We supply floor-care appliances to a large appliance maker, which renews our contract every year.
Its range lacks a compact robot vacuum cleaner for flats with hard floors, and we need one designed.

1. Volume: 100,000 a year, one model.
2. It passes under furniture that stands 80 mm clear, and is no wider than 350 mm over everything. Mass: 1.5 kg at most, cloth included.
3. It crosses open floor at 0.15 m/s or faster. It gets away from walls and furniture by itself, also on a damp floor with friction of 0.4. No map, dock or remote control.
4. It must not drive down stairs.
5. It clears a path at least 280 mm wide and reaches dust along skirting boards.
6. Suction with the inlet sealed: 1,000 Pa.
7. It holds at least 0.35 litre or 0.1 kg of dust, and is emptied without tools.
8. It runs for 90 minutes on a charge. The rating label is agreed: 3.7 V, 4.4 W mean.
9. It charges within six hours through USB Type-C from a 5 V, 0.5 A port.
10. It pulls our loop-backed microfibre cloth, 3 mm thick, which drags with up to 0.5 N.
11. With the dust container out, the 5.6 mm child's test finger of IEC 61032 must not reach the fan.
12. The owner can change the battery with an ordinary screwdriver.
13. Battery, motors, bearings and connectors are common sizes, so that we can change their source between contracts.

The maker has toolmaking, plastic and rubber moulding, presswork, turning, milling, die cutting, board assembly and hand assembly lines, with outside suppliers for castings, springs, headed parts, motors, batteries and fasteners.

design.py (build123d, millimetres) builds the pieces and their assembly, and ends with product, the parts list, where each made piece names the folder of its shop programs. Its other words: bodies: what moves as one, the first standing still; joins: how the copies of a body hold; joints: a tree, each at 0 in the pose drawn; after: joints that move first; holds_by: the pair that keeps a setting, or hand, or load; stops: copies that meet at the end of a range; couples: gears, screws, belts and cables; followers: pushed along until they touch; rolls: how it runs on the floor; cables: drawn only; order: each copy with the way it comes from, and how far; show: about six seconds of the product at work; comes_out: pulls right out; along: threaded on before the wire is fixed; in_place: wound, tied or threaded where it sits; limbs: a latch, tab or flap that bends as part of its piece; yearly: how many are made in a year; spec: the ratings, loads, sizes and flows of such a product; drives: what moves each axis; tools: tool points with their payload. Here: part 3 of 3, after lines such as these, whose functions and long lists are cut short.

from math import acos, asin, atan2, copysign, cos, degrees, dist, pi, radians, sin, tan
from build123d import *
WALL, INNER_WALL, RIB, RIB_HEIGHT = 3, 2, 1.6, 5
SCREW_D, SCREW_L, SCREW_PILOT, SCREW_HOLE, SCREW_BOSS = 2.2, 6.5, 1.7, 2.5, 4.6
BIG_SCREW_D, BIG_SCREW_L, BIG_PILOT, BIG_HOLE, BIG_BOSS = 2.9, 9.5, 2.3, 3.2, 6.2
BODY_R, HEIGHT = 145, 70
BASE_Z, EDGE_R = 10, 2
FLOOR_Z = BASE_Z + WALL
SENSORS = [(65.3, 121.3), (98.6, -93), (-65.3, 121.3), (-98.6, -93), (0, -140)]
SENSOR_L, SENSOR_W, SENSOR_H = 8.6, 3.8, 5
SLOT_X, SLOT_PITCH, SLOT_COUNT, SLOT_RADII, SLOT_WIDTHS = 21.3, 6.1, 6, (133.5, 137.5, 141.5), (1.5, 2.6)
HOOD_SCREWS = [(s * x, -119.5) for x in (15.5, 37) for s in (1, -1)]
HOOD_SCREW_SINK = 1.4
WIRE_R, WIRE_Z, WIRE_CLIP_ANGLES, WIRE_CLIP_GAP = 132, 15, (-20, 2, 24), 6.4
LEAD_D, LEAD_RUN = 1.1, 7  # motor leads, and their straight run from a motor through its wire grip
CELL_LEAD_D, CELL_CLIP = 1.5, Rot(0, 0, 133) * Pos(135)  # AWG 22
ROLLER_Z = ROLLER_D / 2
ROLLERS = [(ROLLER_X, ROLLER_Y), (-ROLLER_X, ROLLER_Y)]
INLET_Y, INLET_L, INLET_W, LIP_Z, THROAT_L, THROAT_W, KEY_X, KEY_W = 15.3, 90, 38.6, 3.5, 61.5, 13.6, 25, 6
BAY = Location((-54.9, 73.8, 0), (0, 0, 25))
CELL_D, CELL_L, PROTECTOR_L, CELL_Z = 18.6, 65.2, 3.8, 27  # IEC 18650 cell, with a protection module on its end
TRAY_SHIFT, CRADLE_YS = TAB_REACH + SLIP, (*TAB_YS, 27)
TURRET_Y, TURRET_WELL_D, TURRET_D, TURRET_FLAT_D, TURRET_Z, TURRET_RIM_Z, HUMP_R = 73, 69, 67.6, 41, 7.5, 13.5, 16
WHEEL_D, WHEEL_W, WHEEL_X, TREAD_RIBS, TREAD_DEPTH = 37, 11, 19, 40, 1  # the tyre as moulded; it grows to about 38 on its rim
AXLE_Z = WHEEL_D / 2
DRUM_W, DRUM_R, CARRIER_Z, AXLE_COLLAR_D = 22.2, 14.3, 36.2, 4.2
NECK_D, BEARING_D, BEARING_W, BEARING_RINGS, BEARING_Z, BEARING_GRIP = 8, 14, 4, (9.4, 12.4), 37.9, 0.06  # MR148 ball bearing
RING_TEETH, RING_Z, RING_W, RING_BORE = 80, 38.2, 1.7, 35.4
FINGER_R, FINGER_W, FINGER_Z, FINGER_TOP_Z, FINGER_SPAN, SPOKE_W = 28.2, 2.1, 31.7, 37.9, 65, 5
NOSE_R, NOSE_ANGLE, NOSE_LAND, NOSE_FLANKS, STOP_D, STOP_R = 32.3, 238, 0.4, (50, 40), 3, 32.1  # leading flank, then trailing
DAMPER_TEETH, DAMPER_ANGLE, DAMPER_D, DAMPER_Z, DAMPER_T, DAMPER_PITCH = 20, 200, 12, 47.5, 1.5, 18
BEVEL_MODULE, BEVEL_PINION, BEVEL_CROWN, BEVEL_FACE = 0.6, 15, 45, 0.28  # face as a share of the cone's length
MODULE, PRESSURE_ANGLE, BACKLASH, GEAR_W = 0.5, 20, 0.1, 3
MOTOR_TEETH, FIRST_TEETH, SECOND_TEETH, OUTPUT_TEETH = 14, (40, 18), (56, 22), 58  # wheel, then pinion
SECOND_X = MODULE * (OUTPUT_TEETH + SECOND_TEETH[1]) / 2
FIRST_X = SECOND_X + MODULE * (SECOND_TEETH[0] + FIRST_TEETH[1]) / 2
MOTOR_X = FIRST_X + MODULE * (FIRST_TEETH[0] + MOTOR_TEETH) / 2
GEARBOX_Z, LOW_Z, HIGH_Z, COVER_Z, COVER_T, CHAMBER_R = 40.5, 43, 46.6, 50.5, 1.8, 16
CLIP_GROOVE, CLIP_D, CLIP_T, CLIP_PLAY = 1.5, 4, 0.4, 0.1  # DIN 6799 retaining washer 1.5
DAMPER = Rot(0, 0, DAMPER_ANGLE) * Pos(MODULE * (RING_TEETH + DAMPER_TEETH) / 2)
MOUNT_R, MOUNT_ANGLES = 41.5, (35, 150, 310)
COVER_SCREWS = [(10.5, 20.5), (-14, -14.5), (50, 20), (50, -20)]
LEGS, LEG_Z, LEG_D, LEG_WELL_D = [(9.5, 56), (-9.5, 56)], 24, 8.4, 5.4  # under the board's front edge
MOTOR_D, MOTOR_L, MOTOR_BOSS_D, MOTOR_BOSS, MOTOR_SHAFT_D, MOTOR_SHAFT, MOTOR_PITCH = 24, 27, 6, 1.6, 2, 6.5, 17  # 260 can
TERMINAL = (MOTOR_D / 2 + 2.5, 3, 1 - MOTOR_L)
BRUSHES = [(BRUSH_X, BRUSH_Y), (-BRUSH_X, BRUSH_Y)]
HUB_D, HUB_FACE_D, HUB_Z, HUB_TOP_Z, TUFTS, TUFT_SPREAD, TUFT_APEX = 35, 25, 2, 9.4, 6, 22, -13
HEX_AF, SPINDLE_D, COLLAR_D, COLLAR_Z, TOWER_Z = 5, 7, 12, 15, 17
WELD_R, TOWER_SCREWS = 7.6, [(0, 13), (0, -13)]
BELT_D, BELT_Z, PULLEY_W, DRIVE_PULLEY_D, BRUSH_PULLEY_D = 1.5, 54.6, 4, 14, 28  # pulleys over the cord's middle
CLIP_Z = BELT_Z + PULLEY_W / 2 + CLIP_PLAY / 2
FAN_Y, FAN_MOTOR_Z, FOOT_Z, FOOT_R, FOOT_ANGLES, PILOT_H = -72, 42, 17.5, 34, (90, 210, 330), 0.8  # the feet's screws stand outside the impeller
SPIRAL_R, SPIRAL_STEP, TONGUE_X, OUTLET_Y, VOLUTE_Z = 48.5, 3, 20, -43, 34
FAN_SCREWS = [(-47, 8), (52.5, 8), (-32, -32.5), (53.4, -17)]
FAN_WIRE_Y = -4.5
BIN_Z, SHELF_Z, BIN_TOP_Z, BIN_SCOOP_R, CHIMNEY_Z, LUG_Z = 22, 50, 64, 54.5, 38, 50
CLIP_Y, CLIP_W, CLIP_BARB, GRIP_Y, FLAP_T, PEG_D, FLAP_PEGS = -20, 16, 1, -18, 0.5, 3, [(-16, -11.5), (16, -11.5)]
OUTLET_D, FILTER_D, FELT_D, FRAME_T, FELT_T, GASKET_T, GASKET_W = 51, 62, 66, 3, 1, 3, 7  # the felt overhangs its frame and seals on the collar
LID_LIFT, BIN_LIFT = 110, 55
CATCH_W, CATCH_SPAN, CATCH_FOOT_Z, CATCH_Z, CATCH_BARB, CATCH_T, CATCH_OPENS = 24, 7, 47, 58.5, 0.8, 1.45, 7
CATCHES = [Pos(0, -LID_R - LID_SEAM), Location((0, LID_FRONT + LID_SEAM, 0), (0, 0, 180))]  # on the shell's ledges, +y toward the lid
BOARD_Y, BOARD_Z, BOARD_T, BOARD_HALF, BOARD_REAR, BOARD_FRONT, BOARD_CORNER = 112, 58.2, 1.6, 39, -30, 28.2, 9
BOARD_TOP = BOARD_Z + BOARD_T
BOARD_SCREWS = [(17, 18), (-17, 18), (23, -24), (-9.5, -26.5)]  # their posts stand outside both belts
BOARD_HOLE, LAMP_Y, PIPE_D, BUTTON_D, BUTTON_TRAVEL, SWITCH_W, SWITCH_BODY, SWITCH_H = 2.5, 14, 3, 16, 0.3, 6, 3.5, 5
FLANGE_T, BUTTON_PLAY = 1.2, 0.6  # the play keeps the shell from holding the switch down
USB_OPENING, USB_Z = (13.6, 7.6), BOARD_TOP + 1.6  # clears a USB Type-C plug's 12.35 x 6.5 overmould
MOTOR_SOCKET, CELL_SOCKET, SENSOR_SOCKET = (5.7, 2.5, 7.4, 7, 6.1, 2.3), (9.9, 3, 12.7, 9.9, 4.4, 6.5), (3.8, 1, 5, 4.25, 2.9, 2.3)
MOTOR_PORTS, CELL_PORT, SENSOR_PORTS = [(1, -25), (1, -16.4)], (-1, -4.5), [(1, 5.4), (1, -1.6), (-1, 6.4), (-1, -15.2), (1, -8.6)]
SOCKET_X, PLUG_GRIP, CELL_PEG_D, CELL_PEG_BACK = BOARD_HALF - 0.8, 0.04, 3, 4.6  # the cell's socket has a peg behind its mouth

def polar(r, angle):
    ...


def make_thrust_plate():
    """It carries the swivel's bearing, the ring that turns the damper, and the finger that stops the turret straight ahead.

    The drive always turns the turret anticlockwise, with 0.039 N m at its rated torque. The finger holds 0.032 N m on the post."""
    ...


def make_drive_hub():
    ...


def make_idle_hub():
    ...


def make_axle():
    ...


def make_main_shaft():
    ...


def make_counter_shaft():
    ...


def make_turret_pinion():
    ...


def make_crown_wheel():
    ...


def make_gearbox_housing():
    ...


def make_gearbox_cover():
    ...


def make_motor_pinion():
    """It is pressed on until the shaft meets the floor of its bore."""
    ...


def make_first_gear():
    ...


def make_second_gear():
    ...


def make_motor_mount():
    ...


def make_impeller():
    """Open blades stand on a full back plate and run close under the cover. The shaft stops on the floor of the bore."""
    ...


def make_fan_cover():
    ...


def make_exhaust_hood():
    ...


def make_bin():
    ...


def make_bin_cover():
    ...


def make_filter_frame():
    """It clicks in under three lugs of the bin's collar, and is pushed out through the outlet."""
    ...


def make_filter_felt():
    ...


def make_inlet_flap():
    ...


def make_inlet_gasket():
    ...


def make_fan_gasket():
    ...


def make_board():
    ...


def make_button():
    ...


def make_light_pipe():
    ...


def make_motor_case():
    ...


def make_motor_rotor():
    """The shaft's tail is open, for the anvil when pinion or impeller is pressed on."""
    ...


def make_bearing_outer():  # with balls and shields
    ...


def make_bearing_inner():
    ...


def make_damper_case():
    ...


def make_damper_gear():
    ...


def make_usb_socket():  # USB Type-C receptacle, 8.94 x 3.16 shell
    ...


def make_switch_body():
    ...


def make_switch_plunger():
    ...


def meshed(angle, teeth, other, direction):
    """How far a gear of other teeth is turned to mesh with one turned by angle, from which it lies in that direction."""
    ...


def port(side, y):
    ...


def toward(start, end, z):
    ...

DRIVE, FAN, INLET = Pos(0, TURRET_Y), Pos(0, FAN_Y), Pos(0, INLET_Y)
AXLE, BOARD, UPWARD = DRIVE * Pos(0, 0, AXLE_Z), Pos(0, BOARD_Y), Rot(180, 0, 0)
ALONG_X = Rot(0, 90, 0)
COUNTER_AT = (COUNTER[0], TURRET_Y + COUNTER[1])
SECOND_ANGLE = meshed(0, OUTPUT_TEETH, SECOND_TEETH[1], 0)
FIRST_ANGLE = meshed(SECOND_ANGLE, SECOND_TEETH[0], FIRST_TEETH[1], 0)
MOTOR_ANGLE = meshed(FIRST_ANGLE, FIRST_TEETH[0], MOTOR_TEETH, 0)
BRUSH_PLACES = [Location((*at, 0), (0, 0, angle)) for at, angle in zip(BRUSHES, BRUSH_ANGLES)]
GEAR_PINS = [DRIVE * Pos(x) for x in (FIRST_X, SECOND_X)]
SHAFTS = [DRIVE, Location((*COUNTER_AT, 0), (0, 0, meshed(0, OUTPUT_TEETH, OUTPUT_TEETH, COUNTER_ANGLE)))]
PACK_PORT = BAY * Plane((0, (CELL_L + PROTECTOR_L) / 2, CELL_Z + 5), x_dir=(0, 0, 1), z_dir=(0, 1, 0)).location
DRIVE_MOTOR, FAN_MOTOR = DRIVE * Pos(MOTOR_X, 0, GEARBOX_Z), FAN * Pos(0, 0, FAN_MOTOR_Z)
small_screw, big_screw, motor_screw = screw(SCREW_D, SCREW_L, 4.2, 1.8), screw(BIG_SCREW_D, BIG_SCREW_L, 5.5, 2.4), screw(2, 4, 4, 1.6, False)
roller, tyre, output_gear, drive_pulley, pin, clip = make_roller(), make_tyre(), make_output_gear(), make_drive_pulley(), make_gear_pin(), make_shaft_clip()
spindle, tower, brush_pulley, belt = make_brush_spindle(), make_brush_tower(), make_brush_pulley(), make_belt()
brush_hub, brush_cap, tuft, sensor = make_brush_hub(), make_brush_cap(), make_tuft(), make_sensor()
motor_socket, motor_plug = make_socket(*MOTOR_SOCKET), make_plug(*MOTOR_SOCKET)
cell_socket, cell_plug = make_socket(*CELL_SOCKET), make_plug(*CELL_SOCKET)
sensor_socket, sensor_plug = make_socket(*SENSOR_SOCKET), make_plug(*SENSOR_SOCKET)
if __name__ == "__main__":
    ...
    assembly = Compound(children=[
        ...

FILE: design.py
        DRIVE * make_thrust_plate(),  # Thrust plate-1
        DRIVE * Pos(0, 0, BEARING_Z) * make_bearing_outer(),  # Swivel bearing-1
        DRIVE * Pos(0, 0, BEARING_Z) * make_bearing_inner(),  # Swivel bearing ring-1
        DRIVE * DAMPER * make_damper_case(),  # Damper-1
        DRIVE * DAMPER * Rot(0, 0, meshed(0, RING_TEETH, DAMPER_TEETH, DAMPER_ANGLE) - DAMPER_ANGLE) * make_damper_gear(),  # Damper gear-1
        *[DRIVE * DAMPER * Pos(0, s * DAMPER_PITCH / 2, DAMPER_Z + DAMPER_T) * small_screw for s in (1, -1)],  # Damper screw
        AXLE * ALONG_X * make_axle(),  # Axle-1
        AXLE * ALONG_X * Rot(0, 0, 180) * make_crown_wheel(),  # Crown wheel-1
        AXLE * Pos(WHEEL_X) * Rot(0, -90, 0) * make_drive_hub(),  # Drive hub-1
        AXLE * Pos(-WHEEL_X) * ALONG_X * make_idle_hub(),  # Idle hub-1
        *[AXLE * Pos(s * WHEEL_X) * ALONG_X * tyre for s in (1, -1)],  # Tyre
        AXLE * Rot(0, 0, 180 / BEVEL_PINION) * make_turret_pinion(),  # Turret pinion-1
        SHAFTS[0] * make_main_shaft(),  # Main shaft-1
        SHAFTS[1] * make_counter_shaft(),  # Counter shaft-1
        DRIVE * make_gearbox_housing(),  # Gearbox housing-1
        *[at * pin for at in GEAR_PINS],  # Gear pin
        DRIVE * make_gearbox_cover(),  # Gearbox cover-1
        *[DRIVE * Pos(*at, COVER_Z + COVER_T) * small_screw for at in COVER_SCREWS],  # Gearbox screw
        *[DRIVE * Pos(*polar(MOUNT_R, a), GEARBOX_Z + INNER_WALL) * big_screw for a in MOUNT_ANGLES],  # Drive screw
        *[DRIVE * Pos(*at, LEG_Z + INNER_WALL) * small_screw for at in LEGS],  # Leg screw
        *[at * Pos(0, 0, LOW_Z) * output_gear for at in SHAFTS],  # Output gear
        DRIVE * Pos(SECOND_X, 0, HIGH_Z) * Rot(0, 0, SECOND_ANGLE) * make_second_gear(),  # Second gear-1
        DRIVE * Pos(FIRST_X, 0, LOW_Z) * Rot(0, 0, FIRST_ANGLE) * make_first_gear(),  # First gear-1
        DRIVE * Pos(MOTOR_X, 0, LOW_Z) * Rot(0, 0, MOTOR_ANGLE) * make_motor_pinion(),  # Motor pinion-1
        DRIVE_MOTOR * make_motor_case(),  # Drive motor-1
        DRIVE_MOTOR * make_motor_rotor(),  # Drive rotor-1
        FAN_MOTOR * make_motor_case(),  # Fan motor-1
        FAN_MOTOR * make_motor_rotor(),  # Fan rotor-1
        *[at * Pos(0, s * MOTOR_PITCH / 2, INNER_WALL) * motor_screw for at in (DRIVE_MOTOR, FAN_MOTOR) for s in (1, -1)],  # Motor screw
        *[at * Pos(0, 0, BELT_Z) * drive_pulley for at in SHAFTS],  # Drive pulley
        *[Pos(*at, CLIP_Z) * clip for at in ((0, TURRET_Y), COUNTER_AT)],  # Shaft clip
        *[toward(start, end, BELT_Z) * belt for start, end in zip(((0, TURRET_Y), COUNTER_AT), BRUSHES)],  # Belt
        *[at * Pos(0, 0, BELT_Z) * brush_pulley for at in BRUSH_PLACES],  # Brush pulley
        *[at * spindle for at in BRUSH_PLACES],  # Brush spindle
        *[Pos(*at) * tower for at in BRUSHES],  # Brush tower
        *[Pos(*at) * Pos(*hole, TOWER_Z + INNER_WALL) * small_screw for at in BRUSHES for hole in TOWER_SCREWS],  # Tower screw
        *[at * brush_hub for at in BRUSH_PLACES],  # Brush hub
        *[at * brush_cap for at in BRUSH_PLACES],  # Brush cap
        *[at * Rot(0, 0, 360 * k / TUFTS) * tuft for at in BRUSH_PLACES for k in range(TUFTS)],  # Tuft
        FAN * make_motor_mount(),  # Motor mount-1
        *[FAN * Pos(*polar(FOOT_R, a), FOOT_Z + INNER_WALL) * small_screw for a in FOOT_ANGLES],  # Mount screw
        FAN * make_impeller(),  # Impeller-1
        FAN * make_fan_cover(),  # Fan cover-1
        *[FAN * Pos(*at, VOLUTE_Z + INNER_WALL) * small_screw for at in FAN_SCREWS],  # Fan screw
        Pos() * make_exhaust_hood(),  # Exhaust hood-1
        *[Pos(*at, BASE_Z + HOOD_SCREW_SINK) * UPWARD * small_screw for at in HOOD_SCREWS],  # Hood screw
        Pos() * make_bin(),  # Bin-1
        Pos() * make_bin_cover(),  # Bin cover-1
        INLET * Pos(0, 0, CHIMNEY_Z) * make_inlet_flap(),  # Inlet flap-1
        INLET * Pos(0, 0, BIN_Z - GASKET_T) * make_inlet_gasket(),  # Inlet gasket-1
        FAN * Pos(0, 0, SHELF_Z - GASKET_T) * make_fan_gasket(),  # Fan gasket-1
        FAN * Pos(0, 0, SHELF_Z + INNER_WALL) * make_filter_frame(),  # Filter frame-1
        FAN * Pos(0, 0, SHELF_Z + INNER_WALL + FRAME_T) * make_filter_felt(),  # Filter felt-1
        BOARD * Pos(0, 0, BOARD_Z) * make_board(),  # Board-1
        *[BOARD * Pos(*at, BOARD_TOP) * small_screw for at in BOARD_SCREWS],  # Board screw
        BOARD * Pos(0, BOARD_FRONT + 1, USB_Z) * make_usb_socket(),  # USB socket-1
        BOARD * Pos(0, 0, BOARD_TOP) * make_switch_body(),  # Switch-1
        BOARD * Pos(0, 0, BOARD_TOP) * make_switch_plunger(),  # Switch plunger-1
        BOARD * make_button(),  # Button-1
        BOARD * Pos(0, LAMP_Y) * make_light_pipe(),  # Light pipe-1
        *[port(*at) * motor_socket for at in MOTOR_PORTS],  # Motor socket
        *[port(*at) * motor_plug for at in MOTOR_PORTS],  # Motor plug
        *[at * cell_socket for at in (port(*CELL_PORT), PACK_PORT)],  # Cell socket
        *[at * cell_plug for at in (port(*CELL_PORT), PACK_PORT)],  # Cell plug
        *[port(*at) * sensor_socket for at in SENSOR_PORTS],  # Sensor socket
        *[port(*at) * sensor_plug for at in SENSOR_PORTS],  # Sensor plug
    ])


def made(name, material="ABS", finish="#303030 plastic", **more):
    return {name: {"folder": name.lower().replace(" ", "_"), "material": material, "finish": finish, **more}}


def bought(name, what, finish, **more):
    return {name: {"bought": what, "finish": finish, **more}}


def copies(name, count, first=1):
    return [f"{name}-{k}" for k in range(first, first + count)]


def hinge(name, body, at, axis=(0, 0, 1), on="frame", **more):
    return {"name": name, "type": "hinge", "on": on, "moves": body, "at": list(at), "axis": list(axis), **more}


def catch_limb(name, at):
    """The outer leg of one of the lid's hairpin springs."""
    corners = [(at * Pos(*p)).position for p in ((-CATCH_W / 2 - 0.5, -2, CATCH_FOOT_Z + 2), (CATCH_W / 2 + 0.5, CATCH_SPAN / 2, HEIGHT + 1))]
    box = [[pick(*pair) for pair in zip(*corners)] for pick in (min, max)]
    return {"name": name, "of": "Lid-1", "box": box, "at": list((at * Pos(0, 1.5, CATCH_FOOT_Z + 2)).position), "axis": [round(-v) for v in at.x_axis.direction], "range": [0, CATCH_OPENS]}


def finger_limb():
    """The thrust plate's spring finger, which bends about a point near its spoke."""
    x, y = polar(FINGER_R, NOSE_ANGLE + FINGER_SPAN - 9)
    box = [[-FINGER_R, -NOSE_R, FINGER_Z - 1], [x, -MODULE * RING_TEETH / 2, RING_Z - 0.1]]
    return {"name": "stop finger", "of": "Thrust plate-1", "box": box, "at": [x, TURRET_Y + y, CARRIER_Z], "axis": BELOW, "range": [0, 4.2]}


def put(names, way=(0, 0, 1), travel=60):
    return {"put": [names] if isinstance(names, str) else names, "from": list(way), "travel": travel}


def group(name, first, *steps):
    return {"group": name, "steps": [{"put": [first] if isinstance(first, str) else first}, *steps]}


def lead(d, colour, start, way, bends, socket, pole=0, run=0):
    """A wire from a terminal, straight on for its run, then through its bends into one pole of a plug on the board."""
    (side, y), (_, pitch, _, _, height, out) = socket
    end = [side * (SOCKET_X + out), BOARD_Y + y + pole * pitch, BOARD_TOP + height / 2]
    points = [Vector(start) + Vector(way) * run, *map(Vector, bends), Vector(end)]
    ways = [way, *[tuple((c - a).normalized()) for a, c in zip(points, points[2:])], (-side, 0, 0)]
    course = [(start, way)] * bool(run) + list(zip(points, ways))
    return {"d": d, "finish": f"{colour} plastic", "through": [["frame", [round(v, 2) for v in p], [round(v, 3) for v in w]] for p, w in course]}


def minus_strip():
    """A flat, taped nickel strip from the cell's minus end, along its side, to the protection module on its plus end."""
    end, side, forward = (CELL_L + PROTECTOR_L) / 2, -CELL_D / 2 - 0.4, (0, 1, 0)
    path = [((0, -end), (-0.97, -0.24, 0)), ((side + 1.5, -end - 0.5), (-1, 0, 0)), ((side, 1 - end), forward), ((side, end - 5), forward), ((side + 1.25, end - 1.6), (0.6, 0.8, 0))]
    slant = Rot(*BAY.orientation)
    return {"d": 0.5, "finish": "#b8742a plastic", "through": [["frame", [round(v, 2) for v in (BAY * Pos(*p, CELL_Z - 1)).position], [round(v, 3) for v in (slant * Pos(*w)).position]] for p, w in path]}


def along_rim(side, lane, z=WIRE_Z):
    """Points through the wire clips on one side, from the rear forward."""
    return [(side * x, y, z) for x, y in (polar(WIRE_R + lane, a) for a in WIRE_CLIP_ANGLES)]

def through_cell_clip(pole):
    """A cell lead's way from the pack down to the clip on the floor, and from there straight up to the board."""
    clip = [tuple((CELL_CLIP * Pos(0, y, WIRE_Z + (1 - pole) * (CELL_LEAD_D + 0.1))).position) for y in (-3.5, 0, 3.5)]
    down, up = ((-73, 110, 47), (-81, 107.5, 43), (-85, 105, 26)), ((-98, 92, 29), (-92, 97, 48), (-77, 105, 60), (-60, 107.5, 62))
    return [*[(x + 0.9 * pole, y + 1.4 * pole, z - 0.6 * pole) for x, y, z in down], *clip, *[(x - 0.9 * pole, y + 1.5 * pole, z) for x, y, z in up]]


def on_sensor(k):
    return (*SENSORS[k], FLOOR_Z + SENSOR_H)


BELOW, RIGHT, LEFT, UP = (0, 0, -1), (1, 0, 0), (-1, 0, 0), (0, 0, 1)
ACETAL, NYLON, STEEL = ("acetal (POM)", "#ecebe4 plastic"), ("PA6", "#e6dfc8 plastic"), ("cold-heading steel C10C", "steel")
MOTOR_THREADS = [{"male": False, "d": 2, "pitch": 0.4, "from": [0, s * MOTOR_PITCH / 2, 0], "to": [0, s * MOTOR_PITCH / 2, -3]} for s in (1, -1)]
MOTOR_NAME = "brushed DC motor 260 size, knurled shaft, suppression capacitors of 10 nF from each brush to the can"
DRIVE_MOTOR_NAME, FAN_MOTOR_NAME = f"{MOTOR_NAME}, 3.7 V 1.3 W, 6900 rpm", f"{MOTOR_NAME}, 3.7 V 3.7 W, 10600 rpm"
SWITCH_NAME, SMALL_SCREW, BIG_SCREW = "tactile switch 6 x 6 x 5, 1.6 N, 50 mA", f"TAPPING {SCREW_D}x{SCREW_L}", f"TAPPING {BIG_SCREW_D}x{BIG_SCREW_L}"
BEARING_NAME, DAMPER_NAME = "ball bearing MR148ZZ, 8 x 14 x 4", "rotary damper, silicone oil, 1.5 mN m at 20 rpm, with gear of 20 teeth, module 0.5"
SPUR_RATIO = FIRST_TEETH[0] / MOTOR_TEETH * SECOND_TEETH[0] / FIRST_TEETH[1] * OUTPUT_TEETH / SECOND_TEETH[1]
WHEEL_RATIO = SPUR_RATIO * BEVEL_CROWN / BEVEL_PINION
DRIVE_RPM, FAN_RPM = 6900, 10600
BRUSH_TUFTS = [copies("Tuft", TUFTS, 1 + k * TUFTS) for k in (0, 1)]
PACK_POLES = [tuple((PACK_PORT * Pos(CELL_SOCKET[5], pole * CELL_SOCKET[1], CELL_SOCKET[4] / 2)).position) for pole in (-1, 0, 1)]
CELL_WAY, TRAY_WAY = tuple(BAY.y_axis.direction), tuple(BAY.x_axis.direction * -TRAY_SHIFT)
PINCHED = {"rear catch": CATCH_OPENS, "front catch": CATCH_OPENS}

product = {
    "name": "Robot vacuum cleaner with bump-and-go turret",
    "yearly": 100000,
    "pieces": {
        **made("Base"), **made("Top shell"), **made("Lid"), **made("Mop plate"), **made("Inlet nozzle", finish="#262626 plastic"), **made("Battery door"), **made("Cell tray"), **made("Cell strap"),
        **made("Roller", "acetal (POM)"), **made("Turret cap", finish="#282828 plastic"), **made("Turret carrier", "acetal (POM)"), **made("Thrust plate", *ACETAL),
        **made("Tyre", "TPE", "black rubber"), **made("Drive hub", "acetal (POM)"), **made("Idle hub", "acetal (POM)"),
        **made("Axle", *STEEL), **made("Main shaft", *STEEL), **made("Counter shaft", *STEEL), **made("Gear pin", *STEEL), **made("Crown wheel", *NYLON), **made("Turret pinion", *ACETAL),
        **made("Gearbox housing"), **made("Gearbox cover", *ACETAL), **made("Motor pinion", *ACETAL), **made("First gear", *NYLON), **made("Second gear", *ACETAL), **made("Output gear", *NYLON),
        **made("Drive pulley", *ACETAL), **made("Brush pulley", *ACETAL), **made("Brush spindle", *ACETAL), **made("Brush tower"), **made("Brush hub", finish="#262626 plastic"), **made("Brush cap"),
        **made("Motor mount"), **made("Impeller", "PP", "#d8dadc plastic"), **made("Fan cover"), **made("Exhaust hood"),
        **made("Bin", finish="#6d7378 plastic"), **made("Bin cover", finish="#6d7378 plastic"), **made("Filter frame"), **made("Filter felt", "felt", "white felt"),
        **made("Inlet flap", "rubber", "#303030 rubber", flexible=True), **made("Inlet gasket", "foam", "dark grey foam"), **made("Fan gasket", "foam", "dark grey foam"),
        **made("Board", "FR4", "green"), **made("Button", finish="#8c8f93 plastic"), **made("Light pipe", "PC", "clear"),
        **bought("Long hook tape", "self-adhesive hook tape 16 x 202", "#2f7fb0 plastic", material="fabric", grams=2),
        **bought("Short hook tape", "self-adhesive hook tape 16 x 113", "#2f7fb0 plastic", material="fabric", grams=1),
        **bought("Tuft", "nylon bristle tuft, 0.15 filaments, 51 long, set 8 degrees down", "#1e1e1e plastic", material="PA6", grams=0.3, flexible=True),
        **bought("Belt", "round rubber belt 1.5 x 80 inside diameter", "black rubber", material="rubber NBR", grams=0.6),
        **bought("Cell", "lithium-ion cell 18650, 3.7 V 2200 mAh, with solder tabs", "#8a63a8 plastic", grams=45),
        **bought("Protection module", "round protection module, 3.7 V 6 A, with 10k thermistor", "black plastic", grams=2),
        **bought("Cliff sensor", "reflective infrared sensor, LED and phototransistor, 1.2 V 10 mA", "black plastic", grams=0.4),
        **bought("Drive motor", DRIVE_MOTOR_NAME, "zinc steel", grams=20, threads=MOTOR_THREADS), **bought("Drive rotor", DRIVE_MOTOR_NAME, "steel", grams=8),
        **bought("Fan motor", FAN_MOTOR_NAME, "zinc steel", grams=20, threads=MOTOR_THREADS), **bought("Fan rotor", FAN_MOTOR_NAME, "steel", grams=8),
        **bought("Switch", SWITCH_NAME, "black plastic", grams=0.2), **bought("Switch plunger", SWITCH_NAME, "black plastic", grams=0.05),
        **bought("USB socket", "USB Type-C receptacle, 6 pins, 5 V 3 A", "steel", grams=0.7),
        **bought("Swivel bearing", BEARING_NAME, "steel", grams=1.5), **bought("Swivel bearing ring", BEARING_NAME, "steel", grams=0.6),
        **bought("Damper", DAMPER_NAME, "black plastic", material="PC", grams=1.1), **bought("Damper gear", DAMPER_NAME, "white plastic", material="acetal (POM)", grams=0.3),
        **bought("Motor socket", "JST XH socket S2B-XH-A, 3 A", "white plastic", grams=0.4), **bought("Motor plug", "JST XH plug XHP-2, 3 A", "white plastic", grams=0.15),
        **bought("Cell socket", "Molex Micro-Fit 3.0 socket 43650-0300, 5 A", "black plastic", grams=0.9), **bought("Cell plug", "Molex Micro-Fit 3.0 plug 43645-0300, 5 A", "black plastic", grams=0.6),
        **bought("Sensor socket", "JST SH socket SM03B-SRSS-TB, 1 A", "white plastic", grams=0.1), **bought("Sensor plug", "JST SH plug SHR-03V-S, 1 A", "white plastic", grams=0.05),
        "Shaft clip": {"bought": f"DIN6799 {CLIP_GROOVE}"},
        "Motor screw": {"bought": "ISO7045 M2x4"},  # with a locking patch on the thread
        **{f"{name} screw": {"bought": BIG_SCREW, "finish": "blackened steel"} for name in ("Case", "Drive")},
        **{f"{name} screw": {"bought": SMALL_SCREW} for name in ("Nozzle", "Strap", "Tray", "Turret", "Damper", "Gearbox", "Leg", "Tower", "Mount", "Fan", "Board")},
        "Hood screw": {"bought": SMALL_SCREW, "finish": "blackened steel"},
    },
    "bodies": {
        "frame": ["Base-1"],
        "turret": ["Turret cap-1", "Turret carrier-1", "Thrust plate-1", "Swivel bearing ring-1", *copies("Turret screw", 2)],
        "damper": ["Damper gear-1"],
        "drive wheel": ["Axle-1", "Crown wheel-1", "Drive hub-1", "Tyre-1"],
        "idle wheel": ["Idle hub-1", "Tyre-2"],
        "main shaft": ["Main shaft-1", "Turret pinion-1", "Output gear-1", "Drive pulley-1", "Shaft clip-1"],
        "counter shaft": ["Counter shaft-1", "Output gear-2", "Drive pulley-2", "Shaft clip-2"],
        "second gear": ["Second gear-1"],
        "first gear": ["First gear-1"],
        "drive rotor": ["Drive rotor-1", "Motor pinion-1"],
        **{f"{side} brush": [f"Brush {part}-{k + 1}" for part in ("spindle", "pulley", "hub", "cap")] + BRUSH_TUFTS[k] for k, side in enumerate(("right", "left"))},
        "fan": ["Fan rotor-1", "Impeller-1"],
        "right roller": ["Roller-1"],
        "left roller": ["Roller-2"],
        "button": ["Button-1", "Switch plunger-1"],
        "lid": ["Lid-1"],
        "bin": ["Bin-1", "Bin cover-1", "Inlet flap-1", "Inlet gasket-1", "Fan gasket-1", "Filter frame-1", "Filter felt-1"],
    },
    "joins": [
        *[[name, host, "snap"] for name, host in (("Roller-1", "Base-1"), ("Roller-2", "Base-1"), ("Mop plate-1", "Base-1"), ("Battery door-1", "Base-1"), ("Bin cover-1", "Bin-1"), ("Inlet flap-1", "Bin-1"), ("Filter frame-1", "Bin-1"))],
        ["Shaft clip-1", "Main shaft-1", "snap"], ["Shaft clip-2", "Counter shaft-1", "snap"],
        *[[name, host, "glue"] for name, host in (("Long hook tape-1", "Mop plate-1"), ("Short hook tape-1", "Mop plate-1"), ("Inlet gasket-1", "Bin-1"), ("Fan gasket-1", "Bin-1"), ("Filter felt-1", "Filter frame-1"), ("Light pipe-1", "Top shell-1"))],
        *[[name, "Base-1", "glue"] for name in copies("Cliff sensor", len(SENSORS))],
        # Hubs and pins are pressed on knurls up to a collar or a floor; the tyres are stretched on
        *[[name, host, "press"] for name, host in (
            ("Crown wheel-1", "Axle-1"), ("Drive hub-1", "Axle-1"), ("Tyre-1", "Drive hub-1"), ("Tyre-2", "Idle hub-1"),
            ("Turret pinion-1", "Main shaft-1"), ("Swivel bearing-1", "Gearbox housing-1"), ("Swivel bearing ring-1", "Turret carrier-1"),
            ("Motor pinion-1", "Drive rotor-1"), ("Impeller-1", "Fan rotor-1"), ("Gear pin-1", "Gearbox housing-1"), ("Gear pin-2", "Gearbox housing-1"))],
        *[[f"Brush {part}-{k}", f"Brush spindle-{k}", "snap"] for part in ("pulley", "hub") for k in (1, 2)],
        *[[f"Brush cap-{k}", f"Brush hub-{k}", "weld"] for k in (1, 2)],  # ultrasonic; it traps the tufts' stepped roots
        *[[name, "Board-1", "solder"] for name in ("USB socket-1", "Switch-1", "Cell socket-1", *copies("Motor socket", 2), *copies("Sensor socket", len(SENSORS)))],
        ["Protection module-1", "Cell-1", "solder"], ["Cell socket-2", "Protection module-1", "solder"],
        *[[f"{kind} plug-{k + 1}", f"{kind} socket-{k + 1}", "press"] for kind, count in (("Motor", 2), ("Cell", 2), ("Sensor", len(SENSORS))) for k in range(count)],  # plugged in
    ],
    "joints": [
        hinge("swivel", "turret", (0, TURRET_Y, CARRIER_Z)),  # swung by the bevel pair when the robot is blocked, round to the finger's post
        hinge("damper", "damper", tuple((DRIVE * DAMPER * Pos(0, 0, GEARBOX_Z)).position)),
        hinge("drive wheel", "drive wheel", (WHEEL_X, TURRET_Y, AXLE_Z), LEFT, "turret"),
        hinge("idle wheel", "idle wheel", (-WHEEL_X, TURRET_Y, AXLE_Z), LEFT, "turret"),
        hinge("main shaft", "main shaft", (0, TURRET_Y, LOW_Z)),
        hinge("counter shaft", "counter shaft", (*COUNTER_AT, LOW_Z)),
        hinge("second gear", "second gear", (SECOND_X, TURRET_Y, LOW_Z)),
        hinge("first gear", "first gear", (FIRST_X, TURRET_Y, LOW_Z)),
        hinge("drive rotor", "drive rotor", (MOTOR_X, TURRET_Y, GEARBOX_Z)),
        hinge("right brush", "right brush", (*BRUSHES[0], COLLAR_Z)),
        hinge("left brush", "left brush", (*BRUSHES[1], COLLAR_Z)),
        hinge("fan", "fan", (0, FAN_Y, FAN_MOTOR_Z), BELOW),
        hinge("right roller", "right roller", (*ROLLERS[0], ROLLER_Z), LEFT),
        hinge("left roller", "left roller", (*ROLLERS[1], ROLLER_Z), LEFT),
        # The button only lies on the plunger, which stays down when the button rises in its play
        {"name": "button", "type": "slide", "on": "frame", "moves": "button", "at": [0, BOARD_Y, HEIGHT], "axis": BELOW, "range": [-BUTTON_PLAY, BUTTON_TRAVEL], "holds_by": ["Switch plunger-1", "Switch-1"]},
        # A hand holds lid and bin once they are lifted; shut, the catches hold the lid and the lid holds the bin on its gaskets
        {"name": "lid", "type": "slide", "on": "frame", "moves": "lid", "at": [0, 0, HEIGHT], "axis": UP, "range": [0, LID_LIFT], "comes_out": True, "after": PINCHED, "holds_by": "hand"},
        {"name": "bin", "type": "slide", "on": "frame", "moves": "bin", "at": [0, 0, BIN_Z], "axis": UP, "range": [0, BIN_LIFT], "comes_out": True, "holds_by": "hand", "after": {**PINCHED, "lid": LID_LIFT}},
    ],
    "limbs": [
        *[catch_limb(name, at) for name, at in zip(PINCHED, CATCHES)],
        finger_limb(),
        {"name": "flap", "of": "Inlet flap-1", "box": [[-THROAT_L, -THROAT_W / 2 - 1, -1], [THROAT_L, THROAT_W, 2]], "at": [0, INLET_Y - THROAT_W / 2 - 1, CHIMNEY_Z + FLAP_T], "axis": RIGHT, "range": [0, 55]},
    ],
    "followers": [{"joint": "stop finger", "between": ["stop finger", "Gearbox housing-1"], "toward": -1}],
    "stops": [{"joint": "button", "at": -BUTTON_PLAY, "between": ["Button-1", "Top shell-1"]}, {"joint": "button", "at": BUTTON_TRAVEL, "between": ["Switch plunger-1", "Switch-1"]},
              {"joint": "lid", "at": 0, "between": ["Lid-1", "Bin cover-1"]}, {"joint": "bin", "at": 0, "between": ["Bin-1", "Base-1"]}],
    "couples": [
        {"follows": "damper", "drive": "swivel", "ratio": -RING_TEETH / DAMPER_TEETH, "between": ["Damper gear-1", "Thrust plate-1"]},
        {"follows": "main shaft", "drive": "drive wheel", "ratio": BEVEL_CROWN / BEVEL_PINION, "between": ["Turret pinion-1", "Crown wheel-1"]},
        {"follows": "second gear", "drive": "main shaft", "ratio": -OUTPUT_TEETH / SECOND_TEETH[1], "between": ["Second gear-1", "Output gear-1"]},
        {"follows": "first gear", "drive": "second gear", "ratio": -SECOND_TEETH[0] / FIRST_TEETH[1], "between": ["First gear-1", "Second gear-1"]},
        {"follows": "drive rotor", "drive": "first gear", "ratio": -FIRST_TEETH[0] / MOTOR_TEETH, "between": ["Motor pinion-1", "First gear-1"]},
        {"follows": "counter shaft", "drive": "main shaft", "ratio": -1, "between": ["Output gear-2", "Output gear-1"]},
        {"follows": "right brush", "drive": "main shaft", "between": ["Brush pulley-1", "Drive pulley-1"], "belt": "Belt-1"},
        {"follows": "left brush", "drive": "counter shaft", "between": ["Brush pulley-2", "Drive pulley-2"], "belt": "Belt-2"},
    ],
    # The drive motor gives 0.9 mN m running and 4 mN m stalled; 0.7 of that gets through the gears, and the two brushes take 0.005 N m each.
    # The brushes have no drive of their own: they follow this motor through the belts.
    "drives": [
        {"joint": "drive wheel", "by": ["Drive motor-1", "Drive rotor-1"], "rated": 0.029, "peak": 0.18, "speed": round(6 * DRIVE_RPM / WHEEL_RATIO)},
        {"joint": "fan", "by": ["Fan motor-1", "Fan rotor-1"], "rated": 0.002, "peak": 0.006, "speed": 6 * FAN_RPM},
    ],
    "tools": [{"on": "Bin-1", "at": [0, -10, SHELF_Z - 10], "payload_kg": 0.1}],
    "rolls": {"along": [0, 1, 0], "wheels": [["drive wheel", "Tyre-1"], ["idle wheel", "Tyre-2"], ["right roller", "Roller-1"], ["left roller", "Roller-2"]], "driven_by": "drive wheel"},
    # Rails: USB 5 V 0.5 A from the socket to a switching charger, which gives the cell 0.5 A; cell 3.7 V, 1.2 A mean, to the controller and both drivers.
    # Drive motor, 1.6 A stalled: bridge of AO3400A and AO3401A, 4 A, with a shunt and a 0.5 A resettable fuse, by a red and a black lead to the rear right socket.
    # Fan motor, 3 A stalled: two AO3400A, 5.7 A each, with a freewheel diode, a shunt and a 1.25 A resettable fuse, by a yellow and a green lead to the next socket.
    # The controller ramps the fan up in 3 s and then the drive in 2 s forward or 0.5 s in reverse, limits them to 1.5 A and 0.8 A, and stops both if a limit lasts 2 s.
    # Five cliff sensors: pulsed supply and one analogue input each, by three-core leads to the small sockets.
    # At an edge the drive reverses for 1 s: the finger leaves its post, and the damped turret backs the robot away on a curve.
    # Cell, 4.6 A with both motors stalled: through its protection module, by plus, minus and thermistor leads to the wide left socket and a 2 A resettable fuse.
    # These leads have a plug at each end; a clip on the floor keeps their slack away from the belt. With door and tray off, the cell tips out and is unplugged.
    # The button, on the board, starts and stops both motors.
    "cables": [
        *[lead(LEAD_D, colour, (MOTOR_X + TERMINAL[0], TURRET_Y + s * TERMINAL[1], GEARBOX_Z + TERMINAL[2]), RIGHT,
               [(81, 78 + s, 26), (73, 88 + s, 48), (54, 87 + s, 61.5)], (MOTOR_PORTS[0], MOTOR_SOCKET), s / 2, LEAD_RUN) for colour, s in (("red", 1), ("black", -1))],
        *[lead(LEAD_D, colour, (TERMINAL[0], FAN_Y + s * TERMINAL[1], FAN_MOTOR_Z + TERMINAL[2]), RIGHT,
               [(34, FAN_Y - 3 + s, 16.5), (43, FAN_Y + FAN_WIRE_Y + 0.8 * s, 25), (48, FAN_Y + FAN_WIRE_Y + 0.8 * s, 32.2), (54, FAN_Y + FAN_WIRE_Y + 0.8 * s, 32.8), (80, -68 + s, 30), (108, -64 + s, 22), *along_rim(1, -1.6 - 0.7 * s), (105 - s, 79, 22), (78, 95 - s, 45), (54, 95.6 - s, 61.5)],
               (MOTOR_PORTS[1], MOTOR_SOCKET), -s / 2, LEAD_RUN) for colour, s in (("yellow", 1), ("green", -1))],
        *[lead(CELL_LEAD_D, colour, PACK_POLES[pole + 1], UP, through_cell_clip(pole), (CELL_PORT, CELL_SOCKET), pole) for colour, pole in (("red", -1), ("black", 0), ("white", 1))],
        minus_strip(),
        *[lead(1.6, "grey", on_sensor(k), UP, [(s * 64, 120, 42), (s * 54, 118, 59)], (SENSOR_PORTS[k], SENSOR_SOCKET)) for k, s in ((0, 1), (2, -1))],
        *[lead(1.6, "grey", on_sensor(k), UP, [(s * 104, -86, 27), (s * 116, -64, 20), *along_rim(s, 1.6), *rise], (SENSOR_PORTS[k], SENSOR_SOCKET))
          for k, s, rise in ((1, 1, [(108, 84, 21), (78, 108, 42), (54, 110.4, 59.5)]), (3, -1, [(-106, 78, 22), (-82, 91, 45), (-56, 96.8, 60.5)]))],
        lead(1.6, "grey", on_sensor(4), UP, [(1, -139, 35), (16, -134, 41), (60, -122, 39), (96, -84, 35), (114, -63, 25), *along_rim(1, 1.6, WIRE_Z + 2), (107, 81, 25), (78, 102, 45), (54, 103.4, 60)], (SENSOR_PORTS[4], SENSOR_SOCKET)),
    ],
    "order": [
        {"put": ["Base-1"]},
        put(copies("Roller", 2), BELOW, 25), put("Mop plate-1", BELOW, 20),
        {"put": ["Cell tray-1"], "path": [TRAY_WAY, (0, 0, -20)]}, put("Tray screw-1", BELOW, 20), put("Battery door-1", BELOW, 20),
        put("Inlet nozzle-1"), put(copies("Nozzle screw", 3)), put(copies("Cliff sensor", len(SENSORS))),
        group("axle", "Axle-1", put("Crown wheel-1", LEFT), put("Drive hub-1", RIGHT, 30), put("Tyre-1", RIGHT, 30), put("Idle hub-1", LEFT, 30), put("Tyre-2", LEFT, 30)),
        group("shaft", "Main shaft-1", put("Turret pinion-1", BELOW, 15)),
        group("turret", "Turret carrier-1", put("@shaft", BELOW), put("@axle", BELOW), put("Turret cap-1", BELOW), put(copies("Turret screw", 2)), put("Thrust plate-1")),
        group("counter", "Counter shaft-1", put("Output gear-2", UP, 25)),
        group("drive", "Gearbox housing-1",
              put(["Drive motor-1", "Drive rotor-1"], BELOW), put(copies("Motor screw", 2)), put("Motor pinion-1"), put(copies("Gear pin", 2)),
              put(["Swivel bearing-1", "Swivel bearing ring-1"], BELOW, 15), put("@turret", BELOW), put(["Damper-1", "Damper gear-1"]), put(copies("Damper screw", 2)),
              put("Output gear-1"), put("@counter"), put("First gear-1"), put("Second gear-1"), put("Gearbox cover-1"), put(copies("Gearbox screw", 4)), put(copies("Drive pulley", 2)), put(copies("Shaft clip", 2), LEFT, 6)),
        put("@drive"), put(copies("Drive screw", 3)), put(copies("Leg screw", 2)),
        group("pack", "Cell-1", put("Protection module-1", CELL_WAY, 10), put("Cell socket-2", CELL_WAY, 10)),
        put("@pack"), put("Cell strap-1"), put(copies("Strap screw", 2)),
        put(copies("Brush spindle", 2)), put(copies("Brush tower", 2)), put(copies("Tower screw", 4)), put(copies("Brush pulley", 2)),
        {"put": ["Belt-1"], "in_place": "wound"}, {"put": ["Belt-2"], "in_place": "wound"},  # endless, and stretched over the pulleys
        group("fan", "Motor mount-1", put(["Fan motor-1", "Fan rotor-1"], BELOW), put(copies("Motor screw", 2, 3)), put("Impeller-1")),
        put("@fan"), put(copies("Mount screw", 3)), put("Fan cover-1"), put(copies("Fan screw", 4)),
        put("Exhaust hood-1"), put(copies("Hood screw", 4), BELOW, 20),
        group("board", "Board-1", put(["USB socket-1", "Cell socket-1", *copies("Motor socket", 2), *copies("Sensor socket", len(SENSORS))], UP, 15), put(["Switch-1", "Switch plunger-1"], UP, 15)),
        put("@board"), put(copies("Board screw", 4)),
        put([*copies("Motor plug", 2), *copies("Sensor plug", 2), "Sensor plug-5"], RIGHT, 12), put([*copies("Sensor plug", 2, 3), "Cell plug-1"], LEFT, 12), put("Cell plug-2", UP, 12),
        group("filter", "Filter frame-1", put("Filter felt-1", UP, 10)),
        group("bin", "Bin-1", put(["Inlet gasket-1", "Fan gasket-1"], BELOW, 40), put("Inlet flap-1"), put("@filter"), put("Bin cover-1")),
        group("top", "Top shell-1", put(["Light pipe-1", "Button-1"], BELOW)),
        put("@top"), put(copies("Case screw", 6), BELOW, 50),  # done upside down, so that the button stays in its hole
        put(["Long hook tape-1", "Short hook tape-1"], BELOW, 15), put("@bin"), put("Lid-1", UP, 25),
        *[group(f"brush {k}", f"Brush hub-{k}", put(BRUSH_TUFTS[k - 1], BELOW, 15), put(f"Brush cap-{k}", BELOW, 15)) for k in (1, 2)],
        put("@brush 1", BELOW, 20), put("@brush 2", BELOW, 20),
    ],
    "show": [
        {"move": {"button": BUTTON_TRAVEL}, "seconds": 0.2},
        {"move": {"button": 0, "flap": 45, "fan": 360}, "light": True, "seconds": 0.2},
        {"move": {"drive wheel": 1200, "fan": 7200}, "seconds": 4, "steady": True},
        {"move": {"swivel": 360, "drive wheel": 1320, "fan": 9360}, "seconds": 1.2, "steady": True},
        {"move": {"drive wheel": 1560, "fan": 10800}, "seconds": 0.8, "steady": True},
        {"move": {"flap": 0, **PINCHED}, "seconds": 0.2},
        {"move": {"lid": LID_LIFT}, "seconds": 0.8},
        {"move": {"bin": BIN_LIFT}, "seconds": 0.8},
    ],
    "spec": {"size": [None, 2 * BODY_R, HEIGHT], "grams": 1300, "volts": 3.7, "watts": 4.4, "run_hours": 1.5,
             "flows": [{"of": "air", "in": [0, INLET_Y, LIP_Z + 2], "out": [SLOT_X + 2 * SLOT_PITCH, -135.5, BASE_Z + 2], "open": {"flap": 55}}]},
}
